A works that cuts expanded polystyrene (EPS) for insulation and façades needs a hot-wire cutting machine for whole moulded blocks. Today its people slice, trim and cut to length on separate tables, turning each block by hand. They want one machine that squares up a block, slices it into slabs, trims it lengthwise, cuts it to length and cuts cornice profiles across its width. Two people roll the block on.

The hall is dry, dusty with foam beads, and between 5 and 40 °C. It supplies 380 V three-phase, 50 Hz, and air at 6 bar. The machine works one shift. We expect to build 40 a year.

| Target | Value |
|---|---|
| Block, as moulded | 4,000 x 1,300 x 1,300 mm, up to 200 kg (30 kg/m³) |
| Level cuts in one pass | at least 25 |
| Spacing between neighbouring level cuts | down to 20 mm |
| Lengthwise upright cuts in the same pass | up to 8 |
| Slicing speed | adjustable, 0.4 to 1 m/min |
| Setting all level cuts for a new job, from rest, with no hand on a wire | within 15 min |
| Slab thickness, even along the block | within 2 mm |
| Height at which the block is loaded | at most 850 mm |
| Floor space with controls, doors closed | at most 8.5 x 3.5 m |
| Height | at most 3.2 m |
| Mass, for the hall's fork truck | at most 2,100 kg |
| Connected power | at most 21 kW |
| Bare live parts, to earth | at most 30 V |
| Works cost | at most €25,000 each |

The designer's answer:

## What the block asks for

The block is large but light: 2,000 N on the bed. A wire that melts its way drags by only a few newtons, so I reckon 5 N each. Reach, straightness and bare live wires set the design, not strength.

| Choice | Taken | Rejected, and why |
|---|---|---|
| What travels | the wires, on a gantry | the block: 4 m before and 4 m behind the wires, two 0.47 m frames and a 0.48 m desk make 9.4 m, over the 8.5 m allowed |
| Setting level wires | two heads that move passive holders | a drive at each end of every wire: 64 drives for 32 wires, against the cost aim |
| Cutting to length | a second portal on the same rails | a lift on the gantry: the setting heads already fill the space behind its columns |
| Keeping both sides in step | one motor and a cross shaft | two motors, drives and encoders per carriage |

## A bed that a frame can pass through

The gantry carries a rod below the block for the upright wires, and that rod must pass under the slats. So the beams that carry the slats stand only near the ends, and six 38.1 x 127 mm slats span 5,263 mm freely. One slat's share, 333 N, taken as a point load at mid-span, gives PL³/48EI = 2.8 mm; its own weight adds 2.2 mm. Both assume freely supported ends, so they are upper limits.

The girders are ladders of welded tube, lighter than solid beams of that depth. The 76.2 x 12.7 mm rail overhangs the girder, so rollers run on top and keeper rollers beneath. Eccentric axles set rack mesh and keeper gap. Acetal shoes guide on the left rail only, which leaves the gauge free.

The block lies 738 mm above the floor on pine caps. The cross-cut wire can therefore finish against wood, not earthed steel. The caps' screws lie 15 mm deep; the wire's ends go 8 mm below the block, so it drops into one of three 20 mm gaps or lies down on the wood.

## Thirty-two wires, two heads

Each level wire hangs between two brass holders on copper bars. A finger on each head enters one holder's slot, carries it and leaves it. A 28 N spring plunger holds it there: 28 x 2 faces x 0.15 = 8 N against a holder weighing under 1 N. Holders are 14 mm thick, so wires can stand 15 mm apart. The upper bar is dead, so parked wires stay cold, 38 mm above a full-height block.

A 20 x 10 mm ball screw about 1,980 mm long whirls at some 820 rpm, with a 17 mm root. I run it at 600 rpm, or 100 mm/s. Spreading 32 wires over the block's height takes about 59 m of head travel, or 10 minutes.

The columns lean back 5.5°. A wire shifts 0.096 mm along the bed for each millimetre it rises, and the motion controller corrects this in profiles. All wires together spread over some 320 mm along the bed, so a pass needs 4,320 mm; 4,985 is there.

## Heat on bare wires

A 0.4 mm nickel-chromium wire 1.42 m long has 1.11 x 1.423 / 0.1257 = 12.6 Ω. At 48 V it takes 3.8 A and gives 129 W/m. A 1 mm kerf at 1 m/min in the densest foam needs 0.5 g/s x 200 J/g = 100 W/m. Each transformer's centre is earthed, so bare parts stand at 24 V.

Hot, the wire grows 14e-6 x 1,423 x 400 = 8 mm. Its spring, 11 N when cold, then keeps at least 8 N.

Upright wires hang between two live rods with ten sliding hangers each. They lean too, but moving along the bed they still cut a true upright plane.

## What each axis needs and has

| Axis | Needs | Has |
|---|---|---|
| Gantry | rolling 80 N + 42 wires 210 N | 118 N m / 0.03 m = 3,900 N, where a clutch slips |
| Portal | under 200 N | 6 N m x 10 x 0.75 / 0.03 = 1,500 N |
| Setting head | about 30 N weight, 10 N friction | 4.25 x 2π / 0.01 x 0.9 = 2,400 N; cut to 150 N with the finger out |
| Cross-cut lift | about 90 N | 2.25 x 30 x 0.6 / 0.0286 = 1,400 N |
| Two pushers | 200 kg x 9.81 x 0.5 = 980 N | 2 x 754 N at 6 bar |

The gantry's 100:1 worm reducer lets its motor turn at 212 rpm for 0.4 m/min. The 0.75 kW motor is far stronger than the cut needs, hence the clutch. If one pinion took the whole 3,900 N, its teeth would see 3,900 / (20 x 2 x 0.36) = 271 MPa, below C45's yield. The 25.4 mm shaft twists 0.42 mm at each pinion at clutch torque, equally on both sides.

The lift's two toothed belts share one shaft, so the wire stays level. At 60% its worm can be driven backwards, so a brake in the motor holds the sliders without power.

## Pieces for forty machines a year

No piece repays a mould or die at this volume.

| Pieces | Material | Process and what it asks |
|---|---|---|
| Bed, carriages, posts, columns | S235 tube and bar | sawn, drilled in jigs, welded; square ends, thicker walls where tapped |
| Side plates, brackets, stops, bridge top | S235 plate | laser; flat outlines |
| Rails, shafts, roller axles | C45 | sawn; keyways milled, journals turned |
| Holders, hangers | brass C360 | milled from flat bar |
| Contact and parking bars | copper | sawn from round-edged busbar |
| Head plates, nut blocks | aluminium 6061 | laser, or sawn and bored |
| Fingers, guide shoes | acetal | turned, milled; fingers also insulate |
| Sheets of desk and side box | DC01, mostly 1.52 mm | laser and fold |
| Slat caps | pine | sawn batten, counterbored |

Motors, reducers, linear guides, ball screws, energy chains, pneumatics and controls are bought.

## Cables, assembly and service

Cables leave the desk over the floor and enter a covered duct. Someone could trip on the open run, so a steel bridge 195 mm high stands over it. A 1,500 N step gives 1,500 x 410 / 4 / (200 x 6.35² / 6) = 114 MPa in 200 mm of its plate between two bars, and 1,500 x 490 / 4 / (19.05³ / 6) = 159 MPa in a bar. Loose, it could slide underfoot, so an M6 screw through each of two legs holds it to a stay on the bed; upright slots in the legs allow for an uneven floor. Its paint must get grit, so that feet don't slip; the model doesn't have that yet. To reach the cables, two people take out the screws and lift its 40 kg off. From under it the mains cord and the air hose run on, to the works' own sockets. The bridge doesn't cover the cables that round the bed's front corners, from the duct's ends to the trays. The left energy chain feeds the gantry, the right one the portal; small chains serve heads and sliders. The 32 slicing wires draw 122 A through two 50 mm² cables.

The bed is welded first, then given rails and racks. The carriages follow, then portal and gantry. The slats are threaded through both from the front and bolted down. Then 100 kg is spread along the block's place, the caps' screws are loosened, and the caps are shimmed straight at each screw and midway between, by up to 2.2 + 1.4 = 3.6 mm; the screws still hold 4.9 mm of thread. Box, desk, pushers and cables come last, and the bridge over them. Worn holders slide off the lower end of their bar once its stop screw and cable lug are off.

## Check against the brief

| Target | Verdict |
|---|---|
| Block size and load | met, with 10 mm free on each side once the block is centred; slats at 27 MPa |
| 25 level cuts | met: 32 |
| 20 mm spacing | met: 15 mm |
| 8 upright cuts | not yet met: there are ten pairs of hangers, but only two are strung; six more wires, with copper tails and springs, aren't in the model and must be added, to be hung when a job needs them |
| 0.4 to 1 m/min | drive met, up to 2.6; melting at 1 m/min to be tested |
| Setting in 15 min | met for wires spread from parking: about 10; all 32 at the bottom take 32 x 2 x 1.32 / 0.1 = 845 s, or 14, plus finger strokes, to be timed. An old job's wires must go straight to their new places, as parking them first adds some 10 |
| Thickness within 2 mm | between wires, to be tested; in the bottom slab sag takes up to 2.8 / 2 = 1.4 mm, as the caps are shimmed straight under half the heaviest block; without shims it would take up to 5 mm |
| Loading height | met: 738 mm of 850 |
| Floor space | missed as yet: the machine alone fits, at 7.6 x 3.0 m, but the fence it must have isn't placed |
| Height | met: 2.90 m of 3.2, at the setting motors with their brakes, which stand highest |
| Mass | met as drawn: about 1,940 kg of 2,100; fence and floor covers must still be added in, or lifted apart |
| Power | met: 43 wires x 183 W = 7.9 kW of heat, and some 5 kW for drives, fans and controls, of 21 |
| Live parts | met: 24 V of 30, or 26.4 with the mains 10% high |
| Cost | not costed, which must be done before release; served by stock sections, passive holders and single-motor carriages |
| Cutting to length | met: the wire goes from 108 mm above the block to 8 mm below |
| Cornice profiles | not shown: 5 N of drag bows the wire by up to 5 x 20 = 100 mm, less as its spring tightens, which spoils corners; a heat and feed that keep it straight must be found |
| Two people load | not shown: sliding the block takes 980 / 2 = 490 N each, so rollers or another aid must be worked out |
| Dust, 5 to 40 °C, one shift | not shown: the cabinets' fans draw through open slots, which need filters; heat inside at 40 °C and wear of the holders must be worked out |

Weak spots that remain:

- The lowest cut is 24 mm above the caps, so the bottom slab is best treated as trim.
- Across the block, each newton of drag bows a hot wire by 1 x 1,300 / (8 x 8) = 20 mm, so feed must follow the melt.
- Upright wires are set by hand and cannot stand where a slat runs or where the rods are fed.
- Only one level wire at a time can follow a profile.
- Hot foam gives off styrene, and can catch fire at a wire that stands still. The model has no extraction yet; that, and cutting the heat when travel stops, must be worked out.
- Holding of heads and sliders without power needs a test. They must not sink onto a hand, so the lift motor and both setting motors have 4 N m brakes that close when power fails; these make each motor 50 mm longer, and dearer. At the motor, the sliders ask for 90 x 0.0286 / 30 = 0.09 N m and a head for 30 x 0.01 / 2π = 0.05 N m.
- The pushers stand on the right only, so the block must be rolled on to the right of its final place.
- Cables still lie open on the floor round the bed's two front corners, and the pushers' hoses and leads beside the right tray. Someone could trip there, so both runs still need low covers, which the model doesn't have yet.
- The model has no fence or light curtain yet. The machine must come with a fence whose gate, on the loading side, stays locked until heat and drives are off and the wires have cooled, which takes some seconds; its place has still to be worked out, and may take more floor than the brief allows.

I won't release the drawings without the fence and those covers.

design.py (build123d, millimetres) builds the pieces and their assembly, and ends with product, the parts list, where each made piece names the folder of its shop programs. Its other words: bodies: what moves as one, the first standing still; joins: how the copies of a body hold; joints: a tree, each at 0 in the pose drawn; stops: copies that meet at the end of a range; couples: gears, screws, belts and cables; cables: drawn only; order: each copy with the way it comes from, and how far; show: about six seconds of the product at work; carries: the load of its use; yearly: how many are made in a year; spec: the ratings, loads, sizes and flows of such a product; drives: what moves each axis; tools: tool points with their payload. Part 1 of 6:

FILE: design.py
"""Travelling-gantry hot-wire cutter for EPS blocks: bed, leaning main gantry, cross-cut portal, side box and desk.

x runs across the bed, y along it away from the desk, z up. Sections and plates are inch stock.
"""
import math
from contextlib import contextmanager

from build123d import *


# ---------------------------------------------------------------- stock
SKIN, SHEET, THIN, BOARD_T, LIGHT, MEDIUM, PLATE, HEAVY, THICK, PAD = 1.52, 1.9, 3.04, 4.76, 6.35, 7.94, 9.53, 12.7, 15.88, 15.875
WALL_DEPTH = 8  # a hole through one wall of a tube; a tapped wall is as thick as its thread is wide
BEND_R, BEND_K, LEAD_IN = 2, 0.43, 0.5
SHAFT_D, KEY, KEY_SEAT = 25.4, 6.35, 3.58  # 1 in shafts with 1/4 in square keys, ANSI B17.1; the seat's depth is from the crown
KEY_L, LONG_KEY_L = 25.4, 50.8
COARSE = {3: 0.5, 4: 0.7, 5: 0.8, 6: 1, 8: 1.25, 10: 1.5, 16: 2}
CLEAR = {4: 4.5, 5: 5.5, 6: 6.6, 8: 9, 10: 11}

# ---------------------------------------------------------------- bed
BED_MID, BED_L, BED_HALF_W, BASE_Z = 3065, 6242, 865, 10
GIRDER_W, SILL_H, CHORD_H, END_D = 50.8, 101.6, 63.5, 76.2
GIRDER_X, GIRDER_IN = BED_HALF_W - GIRDER_W / 2, BED_HALF_W - GIRDER_W
END_Y = BED_L / 2 - END_D / 2  # end frames, from the middle of the bed
END_HALF_W = BED_HALF_W - END_D
HALF_L = BED_L / 2 - END_D  # long members are butted from two halves, as the saw takes 6000
RAIL_W, RAIL_T, RAIL_X, RAIL_TOP, RAIL_SCREW_X = 76.2, 12.7, 866, 328, 840
RAIL_HOLES = [200 * k for k in range(-7, 8)]
SILL_TOP, CHORD_Z = BASE_Z + SILL_H, RAIL_TOP - RAIL_T - CHORD_H / 2
SILL_Z, STRUT_H = BASE_Z + SILL_H / 2, CHORD_Z - CHORD_H / 2 - SILL_TOP
STRUT_YS, TIE_YS = [770 * k for k in range(-3, 4)], [1234 * (k + 0.5) for k in range(-2, 2)]
CORNER_H, BEAM_H, BEAM_TOP, ARM_L, ARM_X = 323, 88.9, 547, 375, 570
CORNER_HOLES = (278, 316)
BEAM_Z, LEG_H = BEAM_TOP - BEAM_H / 2, BEAM_TOP - BEAM_H - SILL_TOP
LEG_X, LEG_Z, INNER_Y = END_HALF_W - END_D / 2, SILL_TOP + LEG_H / 2, END_Y - END_D - ARM_L
SLAT_W, SLAT_H, SLAT_L, SLAT_XS = 38.1, 127, 3080, [190 * (k + 0.5) for k in range(-3, 3)]
STOOL_H, STOOL_OFF = 34, 18
STOOL_YS = (END_Y - STOOL_OFF, INNER_Y)
SLAT_Z = BEAM_TOP + STOOL_H + SLAT_H / 2
CAP_H, CAP_L, CAP_GAP, CAP_HOLES = 30, 1195, 20, (-450, 450)
CAP_YS = [(CAP_L + CAP_GAP) * (k + 0.5) for k in range(2)]
BLOCK_Z = SLAT_Z + SLAT_H / 2 + CAP_H  # the block lies here
CAP_SINK, CAP_BORE_D, CAP_HEAD_D = 15, 14, 11.2  # the caps' screws are earthed, so their heads lie deeper than the cross wire goes
RACK, RACK_L, RACK_Z, MODULE, PINION_TEETH = 24, 5800, 268, 2, 30
RACK_SCREW_Z, RACK_HOLES = RACK_Z - 2, [500 * (k + 0.5) for k in range(-3, 3)]
LUG, LUG_Z, FOOT_YS = 60, 66, [1400 * k for k in range(-2, 3)]
TRAY_W, TRAY_H, TRAY_T, TRAY_L, TRAY_Y = 88.9, 38.1, 3, 2925, 300
CHAIN_W, CHAIN_H, CHAIN_SIDE, CHAIN_BAR, LINK, LINKS = 78, 45, 9, 7.5, 56, 50  # energy chain, 30 x 60 inside
CHAIN_X, CHAIN_Y, CHAIN_Z = BED_HALF_W + TRAY_W / 2, TRAY_Y + 50, BASE_Z + TRAY_T + CHAIN_H / 2
CHAIN_END_L, CHAIN_END_T, CHAIN_HOLES = 60, 3, [(x, y) for x in (-20, 20) for y in (-12, 12)]
CHAINS = {"portal": (75, 107), "gantry": (75, 108)}  # bend radius, and links in all
DUCT_L, DUCT_D, DUCT_H, DUCT_TOP, STUB = 536, 148, 155, 244, 19.05
DUCT_XS, STUB_Z, STUB_HOLE = [(DUCT_L + 1) * k for k in (-1, 0, 1)], 100, 40
REST_L, REST_XS, REST_Z = 109, (-214, 214), DUCT_TOP - SHEET - STUB / 2  # carry a step on the duct
REST_Y, DUCT_POST_X, DUCT_POST_L = STUB + REST_L / 2, 200, 160
TREAD_L, TREAD_W, TREAD_H, TREAD_PITCH = 22, 4, 1.5, 28  # the tread is embossed, not rolled
AIR_PLUG_AT = (-480, -735, 8)
BRIDGE_W, BRIDGE_D, BRIDGE_TOP, BRIDGE_X, BRIDGE_Y = 1120, 533, 195, 10, -481.5  # a step over the cables between desk and duct, below the desk's vents
BRIDGE_XS, BRIDGE_LEG_YS = (-530, -140, 140, 550), (-715, -225)  # its legs stand between the cables
BRIDGE_STAY_XS, BRIDGE_STAY_Z, BRIDGE_STAY_L = (BRIDGE_XS[0], BRIDGE_XS[-1]), 55, BED_MID - BED_L / 2 - BRIDGE_LEG_YS[1] - STUB / 2  # from the end sill, under the duct's cover, to a leg
BUFFER_D, BUFFER_H, BUFFER_STUD = 50, 20, 28
AIR_X, AIR_Z, AIR_OFF, AIR_HOLES = 445, 500, 48, (-30, 30)  # the air unit's bracket on the end beam, and its ports' line before it
AIR_BODY, AIR_BODY_H, FILTER_X, OILER_X, DUMP_X, DUMP_W, FITTING_L = 53, 44, -33, 33, 85, 38, 16
# what is screwed into the air unit: thread, pitch, length, place and way in
AIR_SEATS = {"Filter bowl": (36, 1.5, 10, (FILTER_X, -AIR_OFF, -AIR_BODY_H / 2), (0, 0, 1)), "Oiler bowl": (36, 1.5, 10, (OILER_X, -AIR_OFF, -AIR_BODY_H / 2), (0, 0, 1)),
             "Regulator knob": (8, 1, 12, (FILTER_X, -AIR_OFF, AIR_BODY_H / 2 + 12), (0, 0, -1)), "Air gauge": (10, 1, 10, (FILTER_X, -AIR_OFF - AIR_BODY / 2, 0), (0, 1, 0))}
VALVES_X, VALVES_Z, VALVES_HOLES, VALVE_XS, VALVE_PORTS = 705, 485, (-43, 43), (-13, 13), (-28, -50)
VALVES_W, VALVE_TOP, COIL_Y, COIL_L, COIL_TOP = 70, 48, -84, 30, 95

# small energy chains at heads and sliders: width, height, side wall, holes in the end brackets
HEAD_CHAIN, SLIDER_CHAIN = (33, 20, 4, [(-7, 0), (7, 0)]), (17, 15, 3.5, [(0, -7), (0, 7)])
SMALL_LINK, SMALL_END_L, SMALL_BAR = 20, 30, 2
HEAD_BEND_R, SLIDER_STANDOFF = 28, 40  # a chain's ends lie in one plane, and two bend radii apart at least
HEAD_LOOP, HEAD_TAIL, SLIDER_LOOP, SLIDER_TAIL = [0] + [22.5] * 4 + [0] * 5 + [15] * 6 + [0] * 6 + [1.5] * 8, [16] + [0] * 7, [0], [0] * 4  # degrees at each pin, from the bracket on

# ---------------------------------------------------------------- carriages, about their middles
PORTAL_Y, GANTRY_Y, WIDTH = 280, 870, 1864
CHEEK_IN = WIDTH / 2 - HEAVY
FRAME_HALF_W, FRAME_L, FRAME_W, FRAME_H, FRAME_Z = CHEEK_IN - PAD, 470, 50.8, 63.5, 413
FRAME_HOLES = (-160, -55, 55, 160)
WHEEL_D, WHEEL_Y, KEEPER_D, KEEPER_GAP = 42, 210, 35, 0.5
ROLLER_W, ROLLER_X, ECCENTRIC = 19, 889, 2  # yoke rollers NUTR 1542 and NATR 15; their axles turn to set mesh and keeper gap
ROLLER_REACH = CHEEK_IN - ROLLER_X - ROLLER_W / 2
SHOE_W, SHOE_H, SHOE_DROP, SHOE_PLAY, SHOE_HOLES = 101.6, 110, 8, 0.3, (-20, 20)  # only the left rail guides, so the gauge is free
SHOE_NOTCH = (RAIL_W + SHOE_PLAY, SHOE_DROP + 1)
WHEEL_Z, KEEPER_Z = RAIL_TOP + WHEEL_D / 2, RAIL_TOP - RAIL_T - KEEPER_GAP - KEEPER_D / 2
PINION_R = MODULE * PINION_TEETH / 2
AXLE_Z, AXLE_HALF_L, PINION_X = RACK_Z + RACK / 2 - MODULE + PINION_R, 812, 779
HANGER_X, HANGER_W, HANGER_DROP = 738, 120, 62
UNIT_HOLES = 70  # UCF205-16 flange bearing
HUB_HOLE = 42  # round a reducer's hollow shaft
SENSOR_Z, SENSOR_GAP, BUMPER_D, BUMPER_L = 271, 2, 44.45, 95
GAP_SWITCH_Y, GAP_SWITCH_Z, GAP_LUG = 240, 359, 40  # the portal's eye on the gantry
FLAG_W, FLAG_H = 38.1, 75  # its target, on the gantry's front tube
ENCODER_D, ENCODER_L, ENCODER_ARM_T, ENCODER_SCREW = 76, 38, 1.5, 44.5
CHEEK_Z, TOW_Y, TOW_L, TOW_HOLES = 229, 170, 88.9, (-32, 32)
GUARD_BAR_Z, GUARD_L, GUARD_HALF_W, GUARD_END_L, GUARD_END_H, GUARD_SIDE_H = 367, 86, 66, 66, 94, 58  # over each pinion
GUARD_START, GUARD_HOLE_X = 6, 13  # from the hanger, clear of the weld
BOX_PILLAR_L, BOX_PILLARS = 103, [(y, z) for y in (-120, 120) for z in (255, 355)]
PORTAL_CHEEK = [(-255, CHEEK_Z), (255, CHEEK_Z), (255, 440), (160, 840), (50, 840), (-255, 442)]
PORTAL_WINDOW = [(22, 668), (8, 452), (-158, 452)]
GANTRY_CHEEK = [(-245, CHEEK_Z), (255, CHEEK_Z), (255, 430), (-70, 850), (-170, 850), (-245, 400)]
GANTRY_WINDOW = [(-60, 750), (-88, 452), (135, 452)]
FOOT_PAD_L, FOOT_PAD_W = 380, 88.9
FOOT_PAD_HOLES = [(y, z) for y in (-22, 22) for z in (-160, -130, -15, 15, 125, 155)]

# worm reducers: centre distance, width, half length, below and above the output, input face, side holes' circle
WORM_63, WORM_50 = (63, 106, 72, 72, 102, 95, 95), (50, 92, 60, 60, 84, 80, 85)
# steppers: frame, length with encoder and, but for the portal's, brake, pilot, hole square, screw, shaft, its length
SETTING_MOTOR, PORTAL_MOTOR, LIFT_MOTOR = [(86, length, 73, 69.5, 6, 14, 32) for length in (188, 175, 148)]  # NEMA 34
B5_D, B5_PILOT, B5_CIRCLE, B5_T, IEC_D, IEC_L, IEC_SHAFT = 200, 130, 165, 12, 158, 245, (19, 40)  # IEC 80 B5

# ---------------------------------------------------------------- cross-cut portal
POST_W, POST_D, POST_Y, POST_Z0, POST_Z1 = 88.9, 114.3, 399, 450, 2369
POST_X, POST_IN, POST_BACK, POST_FRONT = FRAME_HALF_W - POST_W / 2, FRAME_HALF_W - POST_W, POST_Y + POST_D / 2, POST_Y - POST_D / 2
POST_Z, POST_PAD_Z = (POST_Z0 + POST_Z1) / 2, 645
LINTEL_D, LINTEL_H, LINTEL_Z, KNEE, TRUNKING = 38.1, 76.2, 2194, 70, 40
GUIDE_W, GUIDE_H, GUIDE_TOP, GUIDE_PITCH = 20, 17.5, 30, 120  # profile rail 20, screwed at every second hole
RUNNER_HOLES = [(x, z) for x in (-16, 16) for z in (-18, 18)]
STOP_L, STOP_W, STOP_REACH, OVERRUN = 50, 40, GUIDE_TOP + PLATE / 2, 5
PULLEY_TEETH, BELT_PITCH, PULLEY_R, BELT_W, BELT_T, BELT_X = 36, 5, 28.1, 25, 1.5, 737  # HTD 5M
CLAMP_W, CLAMP_D, CLAMP_H, CLAMP_Z = 50.8, 31.75, 70, -35
CLAMP_HOLES = [(x, z) for x in (-19.5, 19.5) for z in (-24, 24)]
GROOVES, GROOVE_L, GROOVE_W, GROOVE_DEPTH = 12, 28.5, 3.175, 2.2  # take the teeth of both belt ends
LIFT_Y, LIFT_Z, IDLER_Z, LIFT_HALF_L = POST_BACK + GUIDE_TOP - CLAMP_D - BELT_T - PULLEY_R, 2310, 520, 799
IDLER_BOLTS, IDLER_W, NIP_W, NIP_Z = [(-44, -35), (-44, 35), (0, -50)], 30, 44.45, 44.5
SLIDER_Z, SLIDER_UP, SLIDER_DOWN, LIFT_TRAVEL = 2110, 90, 80, 1430  # the lower stops keep the wire above the steel slats
LIFT_GUIDE_L, LIFT_GUIDE_Z = 1560, 1400
SLIDER_BACK, CARRIER_W, CARRIER_D, CARRIER_H, CARRIER_WALL = POST_BACK + GUIDE_TOP + PLATE, 50.8, 63.5, 146, 3
ARM_Z, ARM_REACH, ARM_TIP = SLIDER_Z + CARRIER_H / 2, 118, 16
CROSS_X, CROSS_Y, CROSS_INSULATOR = 790, 575, 35
CROSS_Z = ARM_Z - CROSS_INSULATOR - THIN / 2
SLIDER_CHAIN_X, SLIDER_CHAIN_Z, SLIDER_CHAIN_DOWN, SLIDER_BEND_R, SLIDER_BEND_Z = 34.5, 1380, 60, (SLIDER_BACK + SLIDER_STANDOFF - POST_BACK) / 2, 1312
CUT_THROUGH = 8  # the sliders go so far under the block: the wire drops into a gap between the wooden caps, or lies down on them
TRUNKING_Z, LEAD_X, LEAD_Z, SWITCH_LEAD_Z = LINTEL_Z + 20, 31, 1450, 2320  # cables leave the posts here
LEAD_HOLE, TRUNKING_HOLE, LEAD_HOLES = 11, 25, [(-LEAD_X, LEAD_Z), (LEAD_X, LEAD_Z), (0, SWITCH_LEAD_Z)]

# ---------------------------------------------------------------- main gantry, in its leaning frame:
# y from the columns' front faces, z along them
LEAN_ANGLE = 5.5
LEAN = Pos(0, 688, 450) * Rot(-LEAN_ANGLE, 0, 0)
COLUMN_W, COLUMN_D, COLUMN_Z0, COLUMN_Z1, HEADER_H = 101.6, 88.9, 10, 2257, 101.6
COLUMN_X, COLUMN_IN, COLUMN_Z = FRAME_HALF_W - COLUMN_W / 2, FRAME_HALF_W - COLUMN_W, (COLUMN_Z0 + COLUMN_Z1) / 2
HEADER_Z, COLUMN_PAD_Z = COLUMN_Z1 - HEADER_H / 2, COLUMN_Z0 + FOOT_PAD_L / 2
SQUARE, SMALL = 50.8, 38.1
UPRIGHT_X, UPRIGHT_Z1 = 737, HEADER_Z - HEADER_H / 2
UPRIGHT_Z = (COLUMN_Z0 + UPRIGHT_Z1) / 2
REAR_X, REAR_Y, REAR_D, REAR_Z0, REAR_Z1, SCREW_X, SCREW_Y = 792, 254, 63.5, 215, 2190, 815, 162.5
REAR_OUT, REAR_BACK, REAR_Z = REAR_X + SQUARE / 2, REAR_Y + REAR_D / 2, (REAR_Z0 + REAR_Z1) / 2
SHELF_T, SHELF_REACH, SHELF_LIP = THICK, 48, 2.5
SUPPORT_HOLES, SUPPORT_PILOT = 50 / math.sqrt(2), 40  # FK15 and FF15 end supports, bolt circle 50
SHELF_TOP, PILLAR_L = REAR_Z1 + SHELF_T, 76
SCREW_D, SCREW_LEAD, JOURNAL, SCREW_Z0, SCREW_Z1 = 20, 10, 15, 208, SHELF_TOP - 17
MOTOR_Z = SHELF_TOP + PILLAR_L + MEDIUM
HEAD_GUIDE_L, HEAD_IN = 1900, REAR_OUT + GUIDE_TOP
HEAD_X, HEAD_OUT, HEAD_UP, HEAD_DOWN, HEAD_FRONT, HEAD_BACK = HEAD_IN + PLATE / 2, HEAD_IN + PLATE, 55, 75, 218, 324
CHAIN_BLOCK_W, CHAIN_BLOCK_D, CHAIN_BLOCK_Y, CHAIN_BLOCK_Z, CHAIN_BLOCK_HOLES = 72, 31.75, 316, -56, (-11, 11)
CHAIN_BLOCK_BACK = REAR_BACK + 2 * HEAD_BEND_R
NUT_BLOCK_W, NUT_BLOCK_H, NUT_BLOCK_IN, NUT_D, GRIP_W = 76.2, 38.1, 65, 36, 26
NUT_Z, NUT_REACH = -(GRIP_W + NUT_BLOCK_H) / 2, HEAD_IN - SCREW_X
NUT_HOLES = [(23.5 * math.cos(math.radians(a)), 23.5 * math.sin(math.radians(a))) for a in (-45, 0, 45, 135, 180, 225)]  # DIN 69051 form B, bolt circle 47
NUT_BLOCK_HOLES = [(y, z) for y in (-29, 29) for z in (-10, 10)]
HEAD_VALVE_Y, VALVE_HOLES = 300, (-15, 15)
BAR_T, BAR_W, BAR_R, BAR_Y, BAR_INSULATOR, BAR_SPACER = 9.525, 19.05, 3.5, 70, 20, 4
LIVE_BAR, PARKING_BAR = (268, 1622), (1624, 2150)  # the upper length is dead, so parked wires stay cold
BAR_LUG_Z, MANIFOLD_Z, MANIFOLD_HOLES = 282, 110, (-20, 20)
BAR_X = COLUMN_IN - BAR_INSULATOR - BAR_SPACER - BAR_T / 2
GRIP_L, GRIP_HOLES, FINGER_X, FINGER_STROKE = 55, (-15, 15), 773, 10
GRIP_Y = SCREW_Y - GRIP_L / 2
WIRES, WIRE_D, SLICE, HOLDER_T, PARK_Z, LOWEST_Z = 32, 0.4, 15, 14, 2105, 320
HEAD_STOP_ZS = (LOWEST_Z + NUT_Z - (NUT_BLOCK_H + THICK) / 2, PARK_Z + OVERRUN + NUT_Z + (NUT_BLOCK_H + THICK) / 2)  # they meet the nut block, close to the screw
HOME_BRACKET_Z = PARK_Z + HEAD_UP + OVERRUN + 2  # stands clear of the head plate
HOLDER_ZS = [PARK_Z - SLICE * k for k in range(WIRES)][::-1]
BAR_ENDS, BAR_HOLES = (LOWEST_Z - HOLDER_T / 2 - 4.25, 2135), (650, 970, 1290, 1605, 1642, 1890)
HOLDER_IN, HOLDER_OUT, HOLDER_FRONT, HOLDER_BACK, HOLDER_MOUTH, HOLDER_PLAY = 10, 7.9, 17, 16.5, 11.5, (0.3, 0.5)
FINGER_SLOT, FINGER_SLOT_Y = 6.5, 10.8
FIN_L, FIN_T, HOOK_D, HOOK_IN = 10, 3, 3.2, 3.6
SPRING_D, SPRING_WIRE, SPRING_L, EYE_OUT = 11, 0.9, 80, 2.3
BRACKET_L, BRACKET_H, BRACKET_ZS = 63.5, 101.6, (465, 1914)
CLEAR_HALF_W, STUB_D, STUB_H, CROWN_STUB_Z, FOOT_TIE_X = 660, 50.8, 76.2, 2200, 850
STILE_X, STILE_Y, STILE_FRONT = CLEAR_HALF_W + SQUARE / 2, -STUB_D - SQUARE / 2, -STUB_D - SQUARE
RULE_Z, RULE_BAR_L, RULE_SCREW_X, RULE_SPACER, CROWN_X, CROWN_Z = 2142, 1370, 672, 30, 55, 2302  # the vertical wires pass behind the rule
STILE_Z0, STILE_Z1, CROWN_Z0 = RULE_Z - SQUARE / 2, 2357, RULE_Z + SQUARE / 2
STILE_Z = (STILE_Z0 + STILE_Z1) / 2
RULE_L, RULE_W, TICK = 1300, 25, 10
SCALE_X, SCALE_W, SCALE_D, SCALE_ZS, SCALE_END = 730, 25.4, 50.8, (225, 2180), 20
SCALE_Z = sum(SCALE_ZS) / 2
ROD_ZS, ROD_L, ROD_OFF = (COLUMN_Z0 + STUB_H / 2, 2322), 1420, 22
SADDLE_X, SADDLE_W, SADDLE_D, SADDLE_H, SADDLE_HOLES = 697, 19.05, 41.275, 50.8, (-19, 19)
ROD_Y = STILE_FRONT - ROD_OFF
HOOK_T, HOOK_R, FEED_X, FEED_W, FEED_H, FEED_LUG_X = 8, 19, -310, 50.8, 60, 16
FEED_DROP, FEED_STEP, FEED_STEP_Z, RELAY_HOLES, RELAY_FOOT = 82, 3, -22, (-12, 12), 4  # the upper block reaches down to a ring relay
RELAY_D, RELAY_L, RELAY_BORE, RELAY_Y, RELAY_Z = 56, 60, 16, 38, 0
SET_HOOKS = [-545, 345]  # a hanger gets its wire and spring when it is set, and the wire is unhooked to pass a slat
HOOK_XS = [-682, -673, -664, *SET_HOOKS, 646, 655, 664, 673, 682]  # eight wait without wires at the rods' ends
HOT_ZS = (220, 1640)  # a vertical wire is as long as a horizontal one; copper tails reach to its hangers
TERMINAL_W, TERMINAL_WAY, TERMINAL_HOLES, BASE_HOLES = 46, 30, (-55, 55), (-25, 25)
TERMINAL_X, TERMINAL_Y = UPRIGHT_X - SQUARE, -BRACKET_L - LIGHT
FAN, FAN_T, FAN_HOLES, GUARD_T = 120, 38, 105, 1.6
FAN_PLATE_X, FAN_PLATE_W, FAN_PLATE_L, FAN_PLATE_Z, FAN_POST_Y, FAN_Y, FAN_ZS = 1012, 210, 1020, 1155, 55, 175, (-435, 0, 435)
FAN_POST_HOLES, FAN_ARM_ZS = (-450, -150, 150, 450), (-470, 470)
HOOD_L, HOOD_LIP, HOOD_W, HOOD_ANGLE, HOOD_Z, HOOD_FANS, HOOD_HOLES = 1040, 40, 155, 50, 2200, (-420, 0, 420), (-490, -210, 210, 490)
HOOD_FAN_Y = HOOD_W - 68

# ---------------------------------------------------------------- cabinets: x across, y from the front, z up
DESK = Pos(0, -1235, 0)
DESK_W, DESK_D, DESK_H, PLINTH_H, NOSE, NOSE_Z0, NOSE_Z1, DESK_FLAT = 1140, 480, 1065, 74, 40, 916, 977, 80
DESK_Z = PLINTH_H + LIGHT
SLOPE_RUN, SLOPE_RISE = DESK_D + NOSE - DESK_FLAT, DESK_H - NOSE_Z1
SLOPE_L, SLOPE_ANGLE = math.hypot(SLOPE_RUN, SLOPE_RISE), math.degrees(math.atan2(SLOPE_RISE, SLOPE_RUN))
PANEL_W, PANEL_D = 1080, 400
PANEL_HOLES = [(x, y) for x in (-528, 0, 528) for y in (-188, 188)]
METERS, STICKS = [(x, 120) for x in (-435, -320, -205)], [(x, 15) for x in (-435, -320, -205)]
BUTTONS, DESK_STOP, DISPLAY = [(x, y) for x in (-420, -305, -190) for y in (-55, -118)], (30, 50), (385, 110)
DISPLAY_SIZE, SCREEN_SIZE, BUTTON_HOLE, GLAND_HOLE = (140, 100), (275, 200), 22.3, 32.5
DOOR_Z0, DOOR_Z1, DOOR_W, DOOR_GAP, DOOR_D = 112, 898, 538, 3, SKIN + HEAVY
LOCK_L, DOOR_STOP_H, BOLT_X, BOLT_Y, BOLT_STROKE = DOOR_D + 0.5, 42, 18, DOOR_D + BOARD_T + 4.5, 20
VENTS = [(x, 210 + 22 * k) for x in (-360, -120, 120, 360) for k in range(15)]  # the fans draw in here
ISOLATOR, DESK_LOCK, DESK_HINGES = (-85, 795), (-55, 515), (-290, 290)
ISOLATOR_HOLES, ISOLATOR_L, HINGE_PIN = 48, 62, 15
DESK_FAN, DESK_HANDLE, HANDLE_HOLES, LAMP_X = (255, 885), (250, 650), (-60, 60), 450
MAINS_X, MAINS_D = 420, 18
DESK_GLANDS, GLAND_Z, PLUG_AT = (*range(-500, 0, 80), MAINS_X), 140, (MAINS_X, 800, 42)
BOARD_W, BOARD_H, BOARD_Z, BOARD_HOLES = 1000, 420, 670, [(x, z) for x in (-480, 480) for z in (-190, 190)]
# what the desk holds: width, depth, height, and places on the mounting plate
DESK_GEAR = {"Main breaker": ((72, 75, 80), [(420, 110)]), "Contactor": ((55, 95, 85), [(345, 110), (275, 110)]),
             "Safety relay": ((68, 115, 100), [(205, 110)]), "Power supply": ((50, 115, 130), [(135, 110)]),
             "PLC": ((180, 80, 90), [(0, 110)]), "Converter": ((90, 140, 150), [(-180, 105)]),
             "Stepper drive": ((70, 125, 150), [(-290, 105), (-390, 105)]),
             "Heat regulator": ((110, 140, 150), [(360, -100), (220, -100), (80, -100)]), "Terminal row": ((360, 45, 45), [(-220, -150)]),
             "Branch breakers": ((216, 75, 70), [(-220, -45)]), "Mains terminals": ((70, 60, 70), [(455, -100)]),
             "Heater fuses": ((150, 80, 110), [(-415, -55)]), "Earth-fault relay": ((54, 75, 80), [(-45, -45)])}
TRANSFORMERS = {"Slicing transformer": ((300, 200, 290), -330), "Trimming transformer": ((240, 170, 235), 10), "Cross-cut transformer": ((150, 120, 150), 290)}
TRANSFORMER_Y = 200
BOX_W, BOX_D, BOX_FRONT_H, BOX_BACK_H, BOX_Y, BOX_Z = 440, 245, 492, 587, 890, 190
BOX = Pos(-WIDTH / 2 - BOX_PILLAR_L - BOX_D, BOX_Y, BOX_Z) * Rot(0, 0, -90)
BOX_SLOPE_L, BOX_ANGLE = math.hypot(BOX_D, BOX_BACK_H - BOX_FRONT_H), math.degrees(math.atan2(BOX_BACK_H - BOX_FRONT_H, BOX_D))
BOX_DOOR_W, BOX_DOOR_H, BOX_DOOR_Z, BOX_LOCK, BOX_HINGES = 385, 445, 246, (150, 243), (-170, 170)
BOX_FAN, BOX_SLOTS, BOX_SLOT = (122, 400), [48 + 22 * k for k in range(6)], (105, 9)
SCREEN, BOX_BUTTONS, BOX_STOP = (-65, 0), [(125, 75), (180, 75), (125, -75), (180, -75)], (152, 0)
BOX_GLANDS = [(-150, 440), (150, 440), (-190, 30), (190, 30)]
BOX_HOLES = [(BOX_Y - GANTRY_Y - y, z - BOX_Z) for y, z in BOX_PILLARS]
BOX_BOARD_W, BOX_BOARD_H, BOX_BOARD_Z, BOX_SPACER = 330, 200, 300, 15
BOX_BOARD_HOLES = [(x, z) for x in (-152, 152) for z in (-85, 85)]
BOX_GEAR = {"Stepper drive": (DESK_GEAR["Stepper drive"][0], [(-100, 0), (-15, 0)]), "Remote terminal": ((90, 70, 100), [(85, 30)]), "Box terminals": ((90, 45, 30), [(85, -68)])}
EARTH_X, BED_EARTH, DESK_EARTH, PANEL_EARTH, BOX_EARTH = 600, (300, 70), (-120, 400), (150, -100), (-110, 120)
RING_REACH, CABLE_LUG_REACH = 22, 36
CLIP_X, CLIP_ZS, CLIP_Y, CLIP_REACH = -420, (740, 780), SKIN + 12, 17  # hold the isolator's cables before the hinge

# ---------------------------------------------------------------- alignment frames
ALIGN_X0, ALIGN_L, ALIGN_W, ALIGN_H, ALIGN_YS = 1060, 630, 200, 940, (1820, 4580)
PUSH_Z, PUSH_X, PUSH_STROKE, PUSH_L = 830, 23, 350, 435  # at the end of its stroke a pusher has centred a block of 1300
PUSH_NOSE, PUSH_NOSE_L, PUSH_ROD_END, PUSH_THREAD, PUSH_PITCH, PUSH_THREAD_L = 38, 35, 45, 12, 1.25, 24  # round cylinder 40: nose M38 x 1.5, rod M12 x 1.25
PUSH_PORTS, PUSH_SWITCHES = (15, PUSH_L - 15), (45, 45 + PUSH_STROKE)
PUSH_PAD_D, PAD_BOSS_D, PAD_BOSS_L = 240, 31.75, 33
ANCHOR_XS = (90, ALIGN_L - 90)

# ---------------------------------------------------------------- what the drives can run through, from buffer to buffer
BUMPER_GAP = GANTRY_Y - PORTAL_Y - FRAME_L - BUMPER_L - BUFFER_H
GANTRY_RANGE = [-BUMPER_GAP, BED_MID + HALF_L - BUFFER_H - GANTRY_Y - FRAME_L / 2]
PORTAL_RANGE = [BED_MID - HALF_L + BUFFER_H - PORTAL_Y + FRAME_L / 2, GANTRY_RANGE[1] + BUMPER_GAP]

# ================================================================ features
X, Y, Z = Vector(1, 0, 0), Vector(0, 1, 0), Vector(0, 0, 1)
LOW, HIGH = (Align.CENTER, Align.CENTER, Align.MIN), (Align.CENTER, Align.CENTER, Align.MAX)


def aim(point, way, across=None):
    """A place at point whose z runs along way, and whose x along across."""
    way = Vector(way)
    return Location(Plane(point, x_dir=across or (Y if abs(way.X) > 0.9 else X), z_dir=way))


def square(pitch):
    return [(a * pitch / 2, b * pitch / 2) for a in (-1, 1) for b in (-1, 1)]


def cross(circle):
    return [(circle / 2, 0), (-circle / 2, 0), (0, circle / 2), (0, -circle / 2)]


def guide_holes(length):
    return row(length - GUIDE_PITCH, GUIDE_PITCH)


def row(length, pitch):
    count = int((length - 30) // pitch) + 1
    return [pitch * (k - (count - 1) / 2) for k in range(count)]


def tube(along, dx, dy, dz, wall):
    """Feature: a length of rectangular tube about the origin."""
    plane, w, h, length = {"x": (Plane.YZ, dy, dz, dx), "y": (Plane.XZ, dx, dz, dy), "z": (Plane.XY, dx, dy, dz)}[along]
    with BuildSketch(plane, mode=Mode.PRIVATE) as section:
        RectangleRounded(w, h, 1.5 * wall)
        RectangleRounded(w - 2 * wall, h - 2 * wall, wall / 2, mode=Mode.SUBTRACT)
    extrude(section.sketch, amount=length / 2, both=True)


def disc(d, z0, z1, mode=Mode.ADD):
    """Feature: a round step on the z axis."""
    with Locations((0, 0, (z0 + z1) / 2)):
        Cylinder(d / 2, abs(z1 - z0), mode=mode)


def block(xs, ys, zs, mode=Mode.ADD):
    """Feature: a box between three pairs of coordinates."""
    with Locations((sum(xs) / 2, sum(ys) / 2, sum(zs) / 2)):
        Box(*(abs(b - a) for a, b in (xs, ys, zs)), mode=mode)


def drill(points, way, d, depth, sink=0, point=False):
    """Feature: holes that enter at points and run along way. Holes of a thread's size are tapped."""
    with Locations([aim(p, way) for p in points]):
        Cylinder(d / 2, depth, align=LOW, mode=Mode.SUBTRACT)
        if sink:
            Cone(sink / 2, d / 2, (sink - d) / 2, align=LOW, mode=Mode.SUBTRACT)
        if point:
            with Locations((0, 0, depth)):
                Cone(d / 2, 0, 0.3 * d, align=LOW, mode=Mode.SUBTRACT)


def tap_blind(points, way, d, depth, pitch=None):
    """Feature: blind threads, drilled three pitches deeper."""
    pitch = pitch or COARSE[d]
    drill(points, way, round(d - pitch, 1), depth + 3 * pitch, point=True)
    drill(points, way, d, depth)


def holes(points, d):
    """Sketch feature: round holes."""
    with Locations(points):
        Circle(d / 2, mode=Mode.SUBTRACT)


def fan_opening(centres):
    holes(centres, FAN - 6)
    holes([(x + a, y + b) for x, y in centres for a, b in square(FAN_HOLES)], CLEAR[4])


def screen_holes(size):
    return [(a * (size[0] / 2 - 6), b * (size[1] / 2 - 6)) for a, b in square(2)]


def screen_opening(centre, size):
    with Locations(centre):
        RectangleRounded(size[0] - 23, size[1] - 23, 1, mode=Mode.SUBTRACT)
        holes(screen_holes(size), CLEAR[4])


def keyed_bore(d, key, z0, z1):
    """Feature: a bore with its keyway toward +x, half the key deep at its flanks."""
    disc(d + 0.02, z0, z1, Mode.SUBTRACT)
    block((0, math.sqrt(d ** 2 - key ** 2) / 2 + key / 2 + 0.13), (-key / 2 - 0.01, key / 2 + 0.01), (z0, z1), Mode.SUBTRACT)


def allowance(angle, t):
    return math.radians(angle) * (BEND_R + BEND_K * t)


def take(angle, t):
    """How far a bend line lies inside the outer corner, in the flat."""
    return (BEND_R + t) * math.tan(math.radians(angle) / 2) - allowance(angle, t) / 2


def folded(blank, t, bends):
    """The blank bent up. A bend is (way out from the base, distance of its line, angle), outer bends first."""
    solid = Compound([Solid.extrude(face, Z * t) for face in blank.faces()]) if isinstance(blank, Sketch) else blank
    for way, line, angle in bends:
        half = allowance(angle, t) / 2
        start, end = Plane(way * (line - half), z_dir=way), Plane(way * (line + half), z_dir=way)
        base, leg = solid.split(start, Keep.BOTTOM), solid.split(end, Keep.TOP)
        axis = Axis(start.origin + Z * (t + BEND_R), way.cross(Z))
        knees = [Solid.revolve(face, angle, axis) for face in base.faces().filter_by(start) if abs((face.center() - start.origin).dot(way)) < 1e-5]
        solid = base.fuse(*knees, leg.translate(way * -2 * half).rotate(axis, angle)).clean()
    return solid


# ================================================================ bed
def make_lower_chord():
    with BuildPart() as chord:
        tube("y", GIRDER_W, HALF_L, SILL_H, 4)
    return chord.part


def make_upper_chord():  # the holes for rail and rack are drilled in line once the bed is welded
    with BuildPart() as chord:
        tube("y", GIRDER_W, HALF_L, CHORD_H, LIGHT)
        drill([(RAIL_SCREW_X - GIRDER_X, y, CHORD_H / 2) for y in RAIL_HOLES], -Z, 6, WALL_DEPTH)
        drill([(-GIRDER_W / 2, y, RACK_SCREW_Z - CHORD_Z) for y in RACK_HOLES], X, 6, WALL_DEPTH)
    return chord.part


def make_strut():
    with BuildPart() as strut:
        tube("z", GIRDER_W, END_D, STRUT_H, 3)
    return strut.part


def make_tie():
    with BuildPart() as tie:
        tube("x", 2 * GIRDER_IN, GIRDER_W, END_D, 3)
    return tie.part


def make_corner_post():
    with BuildPart() as post:
        tube("z", END_D, END_D, CORNER_H, 4)
        drill([(END_D / 2, 0, z - BASE_Z - CORNER_H / 2) for z in CORNER_HOLES], -X, CLEAR[8], WALL_DEPTH)
    return post.part


def make_end_sill():
    with BuildPart() as sill:
        tube("x", 2 * END_HALF_W, END_D, SILL_H, 4)
    return sill.part


def make_outer_leg():
    with BuildPart() as leg:
        tube("z", END_D, END_D, LEG_H, LIGHT)
        drill([(0, END_D / 2, FRAME_Z - LEG_Z)], -Y, 10, WALL_DEPTH)  # buffer
    return leg.part


def make_inner_leg():
    with BuildPart() as leg:
        tube("z", GIRDER_W, END_D, LEG_H, 4)
    return leg.part


def make_end_beam():
    with BuildPart() as beam:
        tube("x", 2 * END_HALF_W, END_D, BEAM_H, 4)
        drill([(AIR_X, -END_D / 2, AIR_Z + z - BEAM_Z) for z in AIR_HOLES], Y, 4, WALL_DEPTH)
        drill([(VALVES_X + x, -END_D / 2, VALVES_Z - BEAM_Z) for x in VALVES_HOLES], Y, 4, WALL_DEPTH)
    return beam.part


def make_table_arm():
    with BuildPart() as arm:
        tube("y", GIRDER_W, ARM_L, BEAM_H, 4)
    return arm.part


def make_inner_beam():
    with BuildPart() as beam:
        tube("x", 2 * ARM_X + GIRDER_W, END_D, BEAM_H, 4)
    return beam.part


def make_tube_cap(w, h):
    """Closes a tube's end; its edge stands back for the weld."""
    with BuildPart() as cap:
        with BuildSketch():
            RectangleRounded(w - 2, h - 2, 5)
        extrude(amount=THIN)
    return cap.part


def make_corner_cap():
    return make_tube_cap(END_D, END_D)


def make_beam_cap():
    return make_tube_cap(END_D, BEAM_H)


def make_slat_end():
    return make_tube_cap(SLAT_W, SLAT_H)


def make_post_cap():
    return make_tube_cap(POST_W, POST_D)


def make_column_cap():
    return make_tube_cap(COLUMN_W, COLUMN_D)


def make_square_cap():
    return make_tube_cap(SQUARE, SQUARE)


def make_carrier_cap():
    return make_tube_cap(CARRIER_W, CARRIER_D)


def make_foot_lug():
    with BuildPart() as lug:
        with BuildSketch():
            Rectangle(LUG, LUG)
            holes([(0, 0)], 16)
        extrude(amount=THICK / 2, both=True)
    return lug.part


def make_limit_dog():
    with BuildPart() as dog:
        Box(PAD, 40, HEAVY)
    return dog.part


def make_cable_tray():
    with BuildPart() as tray:
        with BuildSketch(Plane.YZ):
            Rectangle(TRAY_W, TRAY_H, align=(Align.CENTER, Align.MIN))
            with Locations((0, TRAY_T)):
                Rectangle(TRAY_W - 2 * TRAY_T, TRAY_H, align=(Align.CENTER, Align.MIN), mode=Mode.SUBTRACT)
        extrude(amount=TRAY_L / 2, both=True)
        drill([(CHAIN_Y - TRAY_Y - TRAY_L / 2 + y, x, 0) for x, y in CHAIN_HOLES], Z, 4, TRAY_T)  # for the chain's fixed end
    return tray.part


def make_duct_stub():
    with BuildPart() as stub:
        Box(STUB, DUCT_D - SHEET, STUB)
        tap_blind([(0, (SHEET - DUCT_D) / 2, 0)], Y, 5, 12)
    return stub.part


def make_duct_rail():
    with BuildPart() as rail:
        Box(2 * END_HALF_W, STUB, STUB)
    return rail.part


def make_duct_post():
    with BuildPart() as post:
        Box(STUB, STUB, DUCT_POST_L)
    return post.part


def make_duct_rest():
    with BuildPart() as rest:
        Box(STUB, REST_L, STUB)
        drill([(0, y, STUB / 2) for y in (-STUB_HOLE, STUB_HOLE)], -Z, 5, STUB)
    return rest.part


def make_bridge_plate():
    with BuildPart() as plate:
        with BuildSketch():
            RectangleRounded(BRIDGE_W, BRIDGE_D, 8)
        extrude(amount=LIGHT)
    return plate.part


def make_bridge_bar():
    with BuildPart() as bar:
        Box(STUB, BRIDGE_D, STUB)
    return bar.part


def make_bridge_leg():  # its slot allows for an uneven floor
    length = BRIDGE_TOP - LIGHT - STUB
    with BuildPart() as leg:
        Box(STUB, STUB, length)
        with BuildSketch(Plane.XZ):
            with Locations((0, BRIDGE_STAY_Z - length / 2)):
                SlotOverall(16, CLEAR[6], rotation=90)
        extrude(amount=STUB, both=True, mode=Mode.SUBTRACT)
    return leg.part


def make_bridge_stay():
    with BuildPart() as stay:
        Box(STUB, BRIDGE_STAY_L, STUB)
        tap_blind([(0, -BRIDGE_STAY_L / 2, 0)], Y, 6, 14)
    return stay.part


def treads():
    """Where each tread of the duct's front lies in the flat, and its angle."""
    return [(x, -TREAD_PITCH * (k + 1), 45 if (i + k) % 2 else -45) for i, x in enumerate(row(DUCT_L, TREAD_PITCH)) for k in range(4)]


def flat_duct_cover():
    """The front lies below y = 0, the top above; the outer face is the underside."""
    line = -take(90, SHEET)
    with BuildSketch() as blank:
        with Locations((0, -DUCT_H)):
            Rectangle(DUCT_L, DUCT_H + DUCT_D + 2 * line, align=(Align.CENTER, Align.MIN))
        holes([(0, STUB_Z - DUCT_TOP)], CLEAR[5])
        holes([(x, 2 * line + DUCT_D - REST_Y + y) for x in REST_XS for y in (-STUB_HOLE, STUB_HOLE)], CLEAR[5])
    return blank.sketch, SHEET, [(Y, line, 90)]


def make_duct_cover():
    blank, t, bends = flat_duct_cover()
    with BuildPart() as tread:
        with BuildSketch():
            RectangleRounded(TREAD_L + 2 * TREAD_H, TREAD_W + 2 * TREAD_H, TREAD_H + 1)
        with BuildSketch(Plane.XY.offset(-TREAD_H)):
            RectangleRounded(TREAD_L, TREAD_W, 1)
        loft(ruled=True)
    with BuildPart() as cover:
        add(folded(blank, t, bends))
        add([Pos(x, y, 0) * Rot(0, 0, angle) * tread.part for x, y, angle in treads()])
        add([Pos(x, y, t) * Rot(0, 0, angle) * tread.part for x, y, angle in treads()], mode=Mode.SUBTRACT)
    return cover.part


def make_track_rail():
    with BuildPart() as rail:
        Box(RAIL_W, HALF_L, RAIL_T)
        drill([(RAIL_SCREW_X - RAIL_X, y, RAIL_T / 2) for y in RAIL_HOLES], -Z, CLEAR[6], RAIL_T, sink=13.5)
    return rail.part


def make_slat():
    """Half a slat; its joint is at -y."""
    with BuildPart() as slat:
        tube("y", SLAT_W, SLAT_L, SLAT_H, 3)
        drill([(0, at + y - SLAT_L / 2, SLAT_H / 2) for at in CAP_YS for y in CAP_HOLES], -Z, 7, WALL_DEPTH, sink=8)  # for rivet nuts M5
        drill([(0, y - SLAT_L / 2, -SLAT_H / 2) for y in STOOL_YS], Z, CLEAR[8], 5)
        drill([(0, y - SLAT_L / 2, SLAT_H / 2) for y in STOOL_YS], -Z, 14, 5)  # for screw and key
    return slat.part


def make_stud(length, d=SHAFT_D, thread=8, depth=16):
    """Welded on at z = 0, with a thread in its free end."""
    with BuildPart() as stud:
        disc(d, 0, length)
        tap_blind([(0, 0, length)], -Z, thread, depth)
    return stud.part


def make_boss():  # tapped after welding, to suit the slat that it carries
    return make_stud(STOOL_H)


def make_slat_cap():
    with BuildPart() as cap:
        Box(SLAT_W, CAP_L, CAP_H)
        drill([(0, y, CAP_H / 2) for y in CAP_HOLES], -Z, CAP_BORE_D, CAP_SINK - 0.3 * (CAP_BORE_D - CAP_HEAD_D), point=True)
        drill([(0, y, CAP_H / 2 - CAP_SINK) for y in CAP_HOLES], -Z, CLEAR[5], CAP_H - CAP_SINK, sink=CAP_HEAD_D)
    return cap.part


# ================================================================ carriages
def make_cross_tube():
    with BuildPart() as beam:
        tube("x", 2 * FRAME_HALF_W, FRAME_W, FRAME_H, 5)
        drill([(x - RAIL_X, -FRAME_W / 2, 0) for x in SHOE_HOLES], Y, 5, WALL_DEPTH)
    return beam.part


def make_spine():
    with BuildPart() as spine:
        tube("y", FRAME_W, FRAME_L - 2 * FRAME_W, FRAME_H, 4)
    return spine.part


def make_side_bar():
    with BuildPart() as bar:
        Box(PAD, FRAME_L, FRAME_H)
        drill([(PAD / 2, y, 0) for y in FRAME_HOLES], -X, 10, PAD)
    return bar.part


def make_hanger():  # takes a flange bearing or the reducer
    with BuildPart() as hanger:
        with BuildSketch(Plane.YZ) as outline:
            with Locations((0, -HANGER_DROP)):
                Rectangle(HANGER_W, HANGER_DROP + FRAME_Z + FRAME_H / 2 - 10 - AXLE_Z, align=(Align.CENTER, Align.MIN))
            fillet(outline.vertices().group_by(Axis.Y)[0], 12)
            holes([(0, 0)], HUB_HOLE)
            holes(square(UNIT_HOLES), 10)
            holes(cross(WORM_63[6]), CLEAR[8])
        extrude(amount=HEAVY / 2, both=True)
    return hanger.part


def make_bumper():
    return make_stud(BUMPER_L, BUMPER_D, 10, BUFFER_STUD + 3)


def make_guide_shoe():  # about the rail's top; its wide holes let it be set with the pinions in mesh
    with BuildPart() as shoe:
        block((-SHOE_W / 2, SHOE_W / 2), (-HEAVY, 0), (-SHOE_DROP, SHOE_H - SHOE_DROP))
        block((-SHOE_NOTCH[0] / 2, SHOE_NOTCH[0] / 2), (-HEAVY, 0), (-SHOE_DROP, SHOE_NOTCH[1] - SHOE_DROP), Mode.SUBTRACT)
        drill([(x, -HEAVY, FRAME_Z - RAIL_TOP) for x in SHOE_HOLES], Y, 7, HEAVY)
    return shoe.part


ROLLER_SHOULDER, ROLLER_END = (21, ROLLER_REACH - 1.5), ROLLER_REACH + ROLLER_W - 0.2


def make_roller_axle():  # its screw lies off centre, so a spanner on the hexagon raises or lowers the roller
    with BuildPart() as axle:
        hexagon(SHAFT_D, 0, ROLLER_SHOULDER[1])
        disc(*ROLLER_SHOULDER, ROLLER_REACH)
        disc(JOURNAL - 0.02, ROLLER_REACH, ROLLER_END)
        chamfer(axle.edges().sort_by(Axis.Z)[-1], LEAD_IN)
        tap_blind([(ECCENTRIC, 0, 0)], Z, 10, 14.6)
        tap_blind([(0, 0, ROLLER_END)], -Z, 6, 12)
    return axle.part


def make_tow_block():  # carries an energy chain's moving end under a cheek
    with BuildPart() as tow:
        Box(RAIL_W, TOW_L, STUB)
        drill([(CHEEK_IN + HEAVY / 2 - CHAIN_X, y, -STUB / 2) for y in TOW_HOLES], Z, CLEAR[6], STUB, sink=13.5)
        tap_blind([(x, y, -STUB / 2) for x, y in CHAIN_HOLES], Z, 4, 8)
    return tow.part


def make_switch_lug():  # hangs from z = 0
    with BuildPart() as lug:
        with BuildSketch(Plane.XZ) as outline:
            Rectangle(GAP_LUG, GAP_LUG, align=(Align.CENTER, Align.MAX))
            fillet(outline.vertices().group_by(Axis.Y)[0], 8)
            holes([(0, GAP_SWITCH_Z - FRAME_Z + FRAME_H / 2)], 12)
        extrude(amount=PLATE / 2, both=True)
    return lug.part


def make_switch_flag():  # hangs from z = 0
    with BuildPart() as flag:
        Box(FLAG_W, PAD, FLAG_H, align=HIGH)
    return flag.part


def make_guard_bar():
    with BuildPart() as bar:
        Box(STUB, HANGER_W, STUB)
        drill([(GUARD_HOLE_X - STUB / 2, y, STUB / 2) for y in (-STUB_HOLE, STUB_HOLE)], -Z, 5, STUB)
    return bar.part

def flat_pinion_guard():
    """A hood from the hanger outward; the outer face is the underside."""
    inset, half = take(90, SHEET), allowance(90, SHEET) / 2
    with BuildSketch() as blank:
        with Locations((GUARD_START, 0)):
            Rectangle(GUARD_END_L, 2 * (GUARD_HALF_W + GUARD_END_H - 2 * inset), align=(Align.MIN, Align.CENTER))
            Rectangle(GUARD_L + GUARD_SIDE_H - GUARD_START - 2 * inset, 2 * (GUARD_HALF_W - inset - half) - 1, align=(Align.MIN, Align.CENTER))
        holes([(GUARD_HOLE_X, y) for y in (-STUB_HOLE, STUB_HOLE)], CLEAR[5])
    return blank.sketch, SHEET, [(X, GUARD_L - inset, 90), (Y, GUARD_HALF_W - inset, 90), (-Y, GUARD_HALF_W - inset, 90)]


def make_pinion_guard():
    with BuildPart() as guard:
        add(folded(*flat_pinion_guard()))
    return guard.part


def make_cheek(outline, window, pad_holes, other_holes=()):
    """A red side plate, drawn from the floor and from the middle of its carriage."""
    with BuildPart() as cheek:
        with BuildSketch(Plane.YZ) as face:
            Polygon(*outline, align=None)
            Polygon(*window, align=None, mode=Mode.SUBTRACT)
            fillet(face.vertices(), 7)
            holes([(y, FRAME_Z) for y in FRAME_HOLES] + pad_holes, CLEAR[10])
            holes([(y + ECCENTRIC, z) for y in (-WHEEL_Y, WHEEL_Y) for z in (WHEEL_Z, KEEPER_Z)], CLEAR[10])
            holes([(0, SENSOR_Z)], 12)
            if other_holes:
                holes(other_holes, CLEAR[8])
        extrude(amount=HEAVY / 2, both=True)
        tap_blind([(0, TOW_Y + y, CHEEK_Z) for y in TOW_HOLES], Z, 6, 14)
    return cheek.part


def post_bolts():
    return [(POST_Y - PORTAL_Y + y, POST_PAD_Z + z) for y, z in FOOT_PAD_HOLES]


def column_bolts():
    places = [(LEAN * Pos(0, COLUMN_D / 2 + y, COLUMN_PAD_Z + z)).position for y, z in FOOT_PAD_HOLES]
    return [(p.Y - GANTRY_Y, p.Z) for p in places]


def make_portal_cheek():
    return make_cheek(PORTAL_CHEEK, PORTAL_WINDOW[::-1], post_bolts())


def make_gantry_cheek():
    return make_cheek(GANTRY_CHEEK, GANTRY_WINDOW, column_bolts(), BOX_PILLARS)


def make_foot_pad():
    with BuildPart() as pad:
        Box(PAD, FOOT_PAD_W, FOOT_PAD_L)
        drill([(PAD / 2, y, z) for y, z in FOOT_PAD_HOLES], -X, 10, PAD)
    return pad.part


AXLE_KEY_X, LIFT_KEY_X, KEY_UP = PINION_X + 16, BELT_X - 8, SHAFT_D / 2 - KEY_SEAT


def keyseats(x):
    """Place and length of a shaft's keys: the long one in the reducer, a short one at x on each side."""
    return [(-x, KEY_L), (x, KEY_L), (0, LONG_KEY_L)]


def make_shaft(half_length, keys):  # too long for the lathe, so its ends stay square
    with BuildPart() as shaft:
        Cylinder(SHAFT_D / 2, 2 * half_length, rotation=(0, 90, 0))
        with BuildSketch(Plane.XY.offset(KEY_UP)):
            for x, length in keys:
                with Locations((x, 0)):
                    SlotOverall(length, KEY)
        extrude(amount=KEY, mode=Mode.SUBTRACT)
    return shaft.part


def make_travel_shaft():
    return make_shaft(AXLE_HALF_L, keyseats(AXLE_KEY_X))


def make_lift_shaft():
    return make_shaft(LIFT_HALF_L, keyseats(LIFT_KEY_X))


# ================================================================ cross-cut portal
def make_portal_post():
    with BuildPart() as post:
        tube("z", POST_W, POST_D, POST_Z1 - POST_Z0, 5)
        drill([(0, POST_D / 2, LIFT_GUIDE_Z - POST_Z + z) for z in guide_holes(LIFT_GUIDE_L)], -Y, 5, WALL_DEPTH)
        drill([(POST_W / 2, LIFT_Y - POST_Y + y, IDLER_Z - POST_Z + z) for y, z in IDLER_BOLTS], -X, 5, POST_W)  # both walls: one post fits either side
        drill([(0, -POST_D / 2, TRUNKING_Z - POST_Z)], Y, TRUNKING_HOLE, WALL_DEPTH)
        drill([(x, POST_D / 2, z - POST_Z) for x, z in LEAD_HOLES], -Y, LEAD_HOLE, WALL_DEPTH)
        drill([(side * SLIDER_CHAIN_X, POST_D / 2, SLIDER_CHAIN_Z + z - POST_Z) for side in (-1, 1) for _, z in SLIDER_CHAIN[3]], -Y, 4, WALL_DEPTH)
    return post.part


def make_lintel():
    with BuildPart() as lintel:
        tube("x", 2 * POST_IN, LINTEL_D, LINTEL_H, 3)
    return lintel.part


def make_knee():
    with BuildPart() as knee:
        with BuildSketch(Plane.XZ):
            Polygon((0, 0), (-2 * KNEE, 0), (-2 * KNEE, -10), (-10, -KNEE), (0, -KNEE), align=None)
        extrude(amount=LIGHT / 2, both=True)
    return knee.part


def make_bearing_pad():
    with BuildPart() as pad:
        with BuildSketch(Plane.YZ):
            RectangleRounded(100, 100, 6)
            holes(square(UNIT_HOLES), 10)
        extrude(amount=HEAVY / 2, both=True)
    return pad.part


def reducer_bolts():
    return square(WORM_50[6] / math.sqrt(2))


def make_reducer_plate():  # the shaft drops through its slot into a hole that clears the reducer's turning hub
    with BuildPart() as plate:
        with BuildSketch(Plane.YZ):
            front, low = POST_FRONT + LINTEL_D - LIFT_Y, LINTEL_Z - LINTEL_H / 2 + 8 - LIFT_Z
            Polygon((front, low), (front + 25, low), (46, -50), (46, 46), (front, 46), align=None)
            Rectangle(30, 50, align=(Align.CENTER, Align.MIN), mode=Mode.SUBTRACT)
            holes([(0, 0)], HUB_HOLE)
            holes(reducer_bolts(), CLEAR[8])
        extrude(amount=MEDIUM / 2, both=True)
    return plate.part


def make_end_stop():  # ends a slide, carries its home switch, or both
    with BuildPart() as stop:
        with BuildSketch() as outline:
            Rectangle(STOP_W, STOP_L, align=(Align.CENTER, Align.MIN))
            fillet(outline.vertices().group_by(Axis.Y)[-1], 8)
            holes([(0, STOP_REACH)], 12)
        extrude(amount=THICK / 2, both=True)
    return stop.part


def make_slider_plate():
    """About its runner; the belt lies toward -x, the chain toward +x."""
    belt, half, ear = BELT_X - POST_X, CARRIER_W / 2, SLIDER_CHAIN_X + 9.5
    with BuildPart() as plate:
        with BuildSketch(Plane.XZ) as outline:
            Polygon((belt - 28, -SLIDER_DOWN), (ear, -SLIDER_DOWN), (ear, -35), (half, -15), (half, SLIDER_UP), (-half, SLIDER_UP), (-half, 5), (belt - 28, 5), align=None)
            fillet(outline.vertices(), 4)
            holes(RUNNER_HOLES + [(belt + x, CLAMP_Z + z) for x, z in CLAMP_HOLES], CLEAR[5])
            holes([(SLIDER_CHAIN_X, z - SLIDER_CHAIN_DOWN) for _, z in SLIDER_CHAIN[3]], 4)
        extrude(amount=PLATE / 2, both=True)
    return plate.part


def make_carrier():
    """Stands behind the slider plate; the runner's screws hold both."""
    with BuildPart() as carrier:
        tube("z", CARRIER_W, CARRIER_D, CARRIER_H, CARRIER_WALL)
        drill([(x, -CARRIER_D / 2, z) for x, z in RUNNER_HOLES], Y, CLEAR[5], 2 * CARRIER_WALL)
        drill([(x, CARRIER_D / 2, z) for x, z in RUNNER_HOLES], -Y, 9.5, 2 * CARRIER_WALL)  # for screw and key
    return carrier.part


def make_carrier_arm():
    """Closes the carrier's top, and reaches back and in to the wire; y runs from the carrier's front."""
    half, (x, y) = CARRIER_W / 2 - 1, (CROSS_X - POST_X, CROSS_Y - SLIDER_BACK)
    with BuildPart() as arm:
        with BuildSketch() as outline:
            Polygon((half, 1), (half, ARM_REACH), (-half, ARM_REACH), (x - ARM_TIP, y + ARM_TIP), (x - ARM_TIP, y - ARM_TIP), (-half, CARRIER_D / 2), (-half, 1), align=None)
            fillet(outline.vertices(), 5)
            holes([(x, y)], 5)
        extrude(amount=THICK / 2, both=True)
    return arm.part


def make_clamp_block():
    with BuildPart() as clamp:
        Box(CLAMP_W, CLAMP_D, CLAMP_H)
        drill([(x, CLAMP_D / 2, z) for x, z in CLAMP_HOLES], -Y, CLEAR[5], CLAMP_D)
    return clamp.part


def make_clamp_plate():
    with BuildPart() as plate:
        with BuildSketch(Plane.XZ):
            RectangleRounded(CLAMP_W, CLAMP_H, 3)
            holes(CLAMP_HOLES, 5)
        extrude(amount=MEDIUM / 2, both=True)
        with BuildSketch(Plane.XZ.offset(-MEDIUM / 2)):
            with GridLocations(0, BELT_PITCH, 1, GROOVES):
                SlotOverall(GROOVE_L, GROOVE_W)
        extrude(amount=GROOVE_DEPTH, mode=Mode.SUBTRACT)
    return plate.part


def make_idler_plate():  # its slots tension the belt
    with BuildPart() as plate:
        with BuildSketch(Plane.YZ):
            with Locations((-16, -5)):
                RectangleRounded(82, 126, 6)
            with Locations(IDLER_BOLTS):
                SlotOverall(16, CLEAR[5], rotation=90, mode=Mode.SUBTRACT)
        extrude(amount=LIGHT / 2, both=True)
    return plate.part


def make_nip_bar():  # fills the belt's loop above the idler, so that no finger is drawn in
    with BuildPart() as bar:
        Box(POST_IN - LIGHT - BELT_X + IDLER_W / 2, NIP_W, STUB, align=(Align.MAX, Align.CENTER, Align.CENTER))
    return bar.part
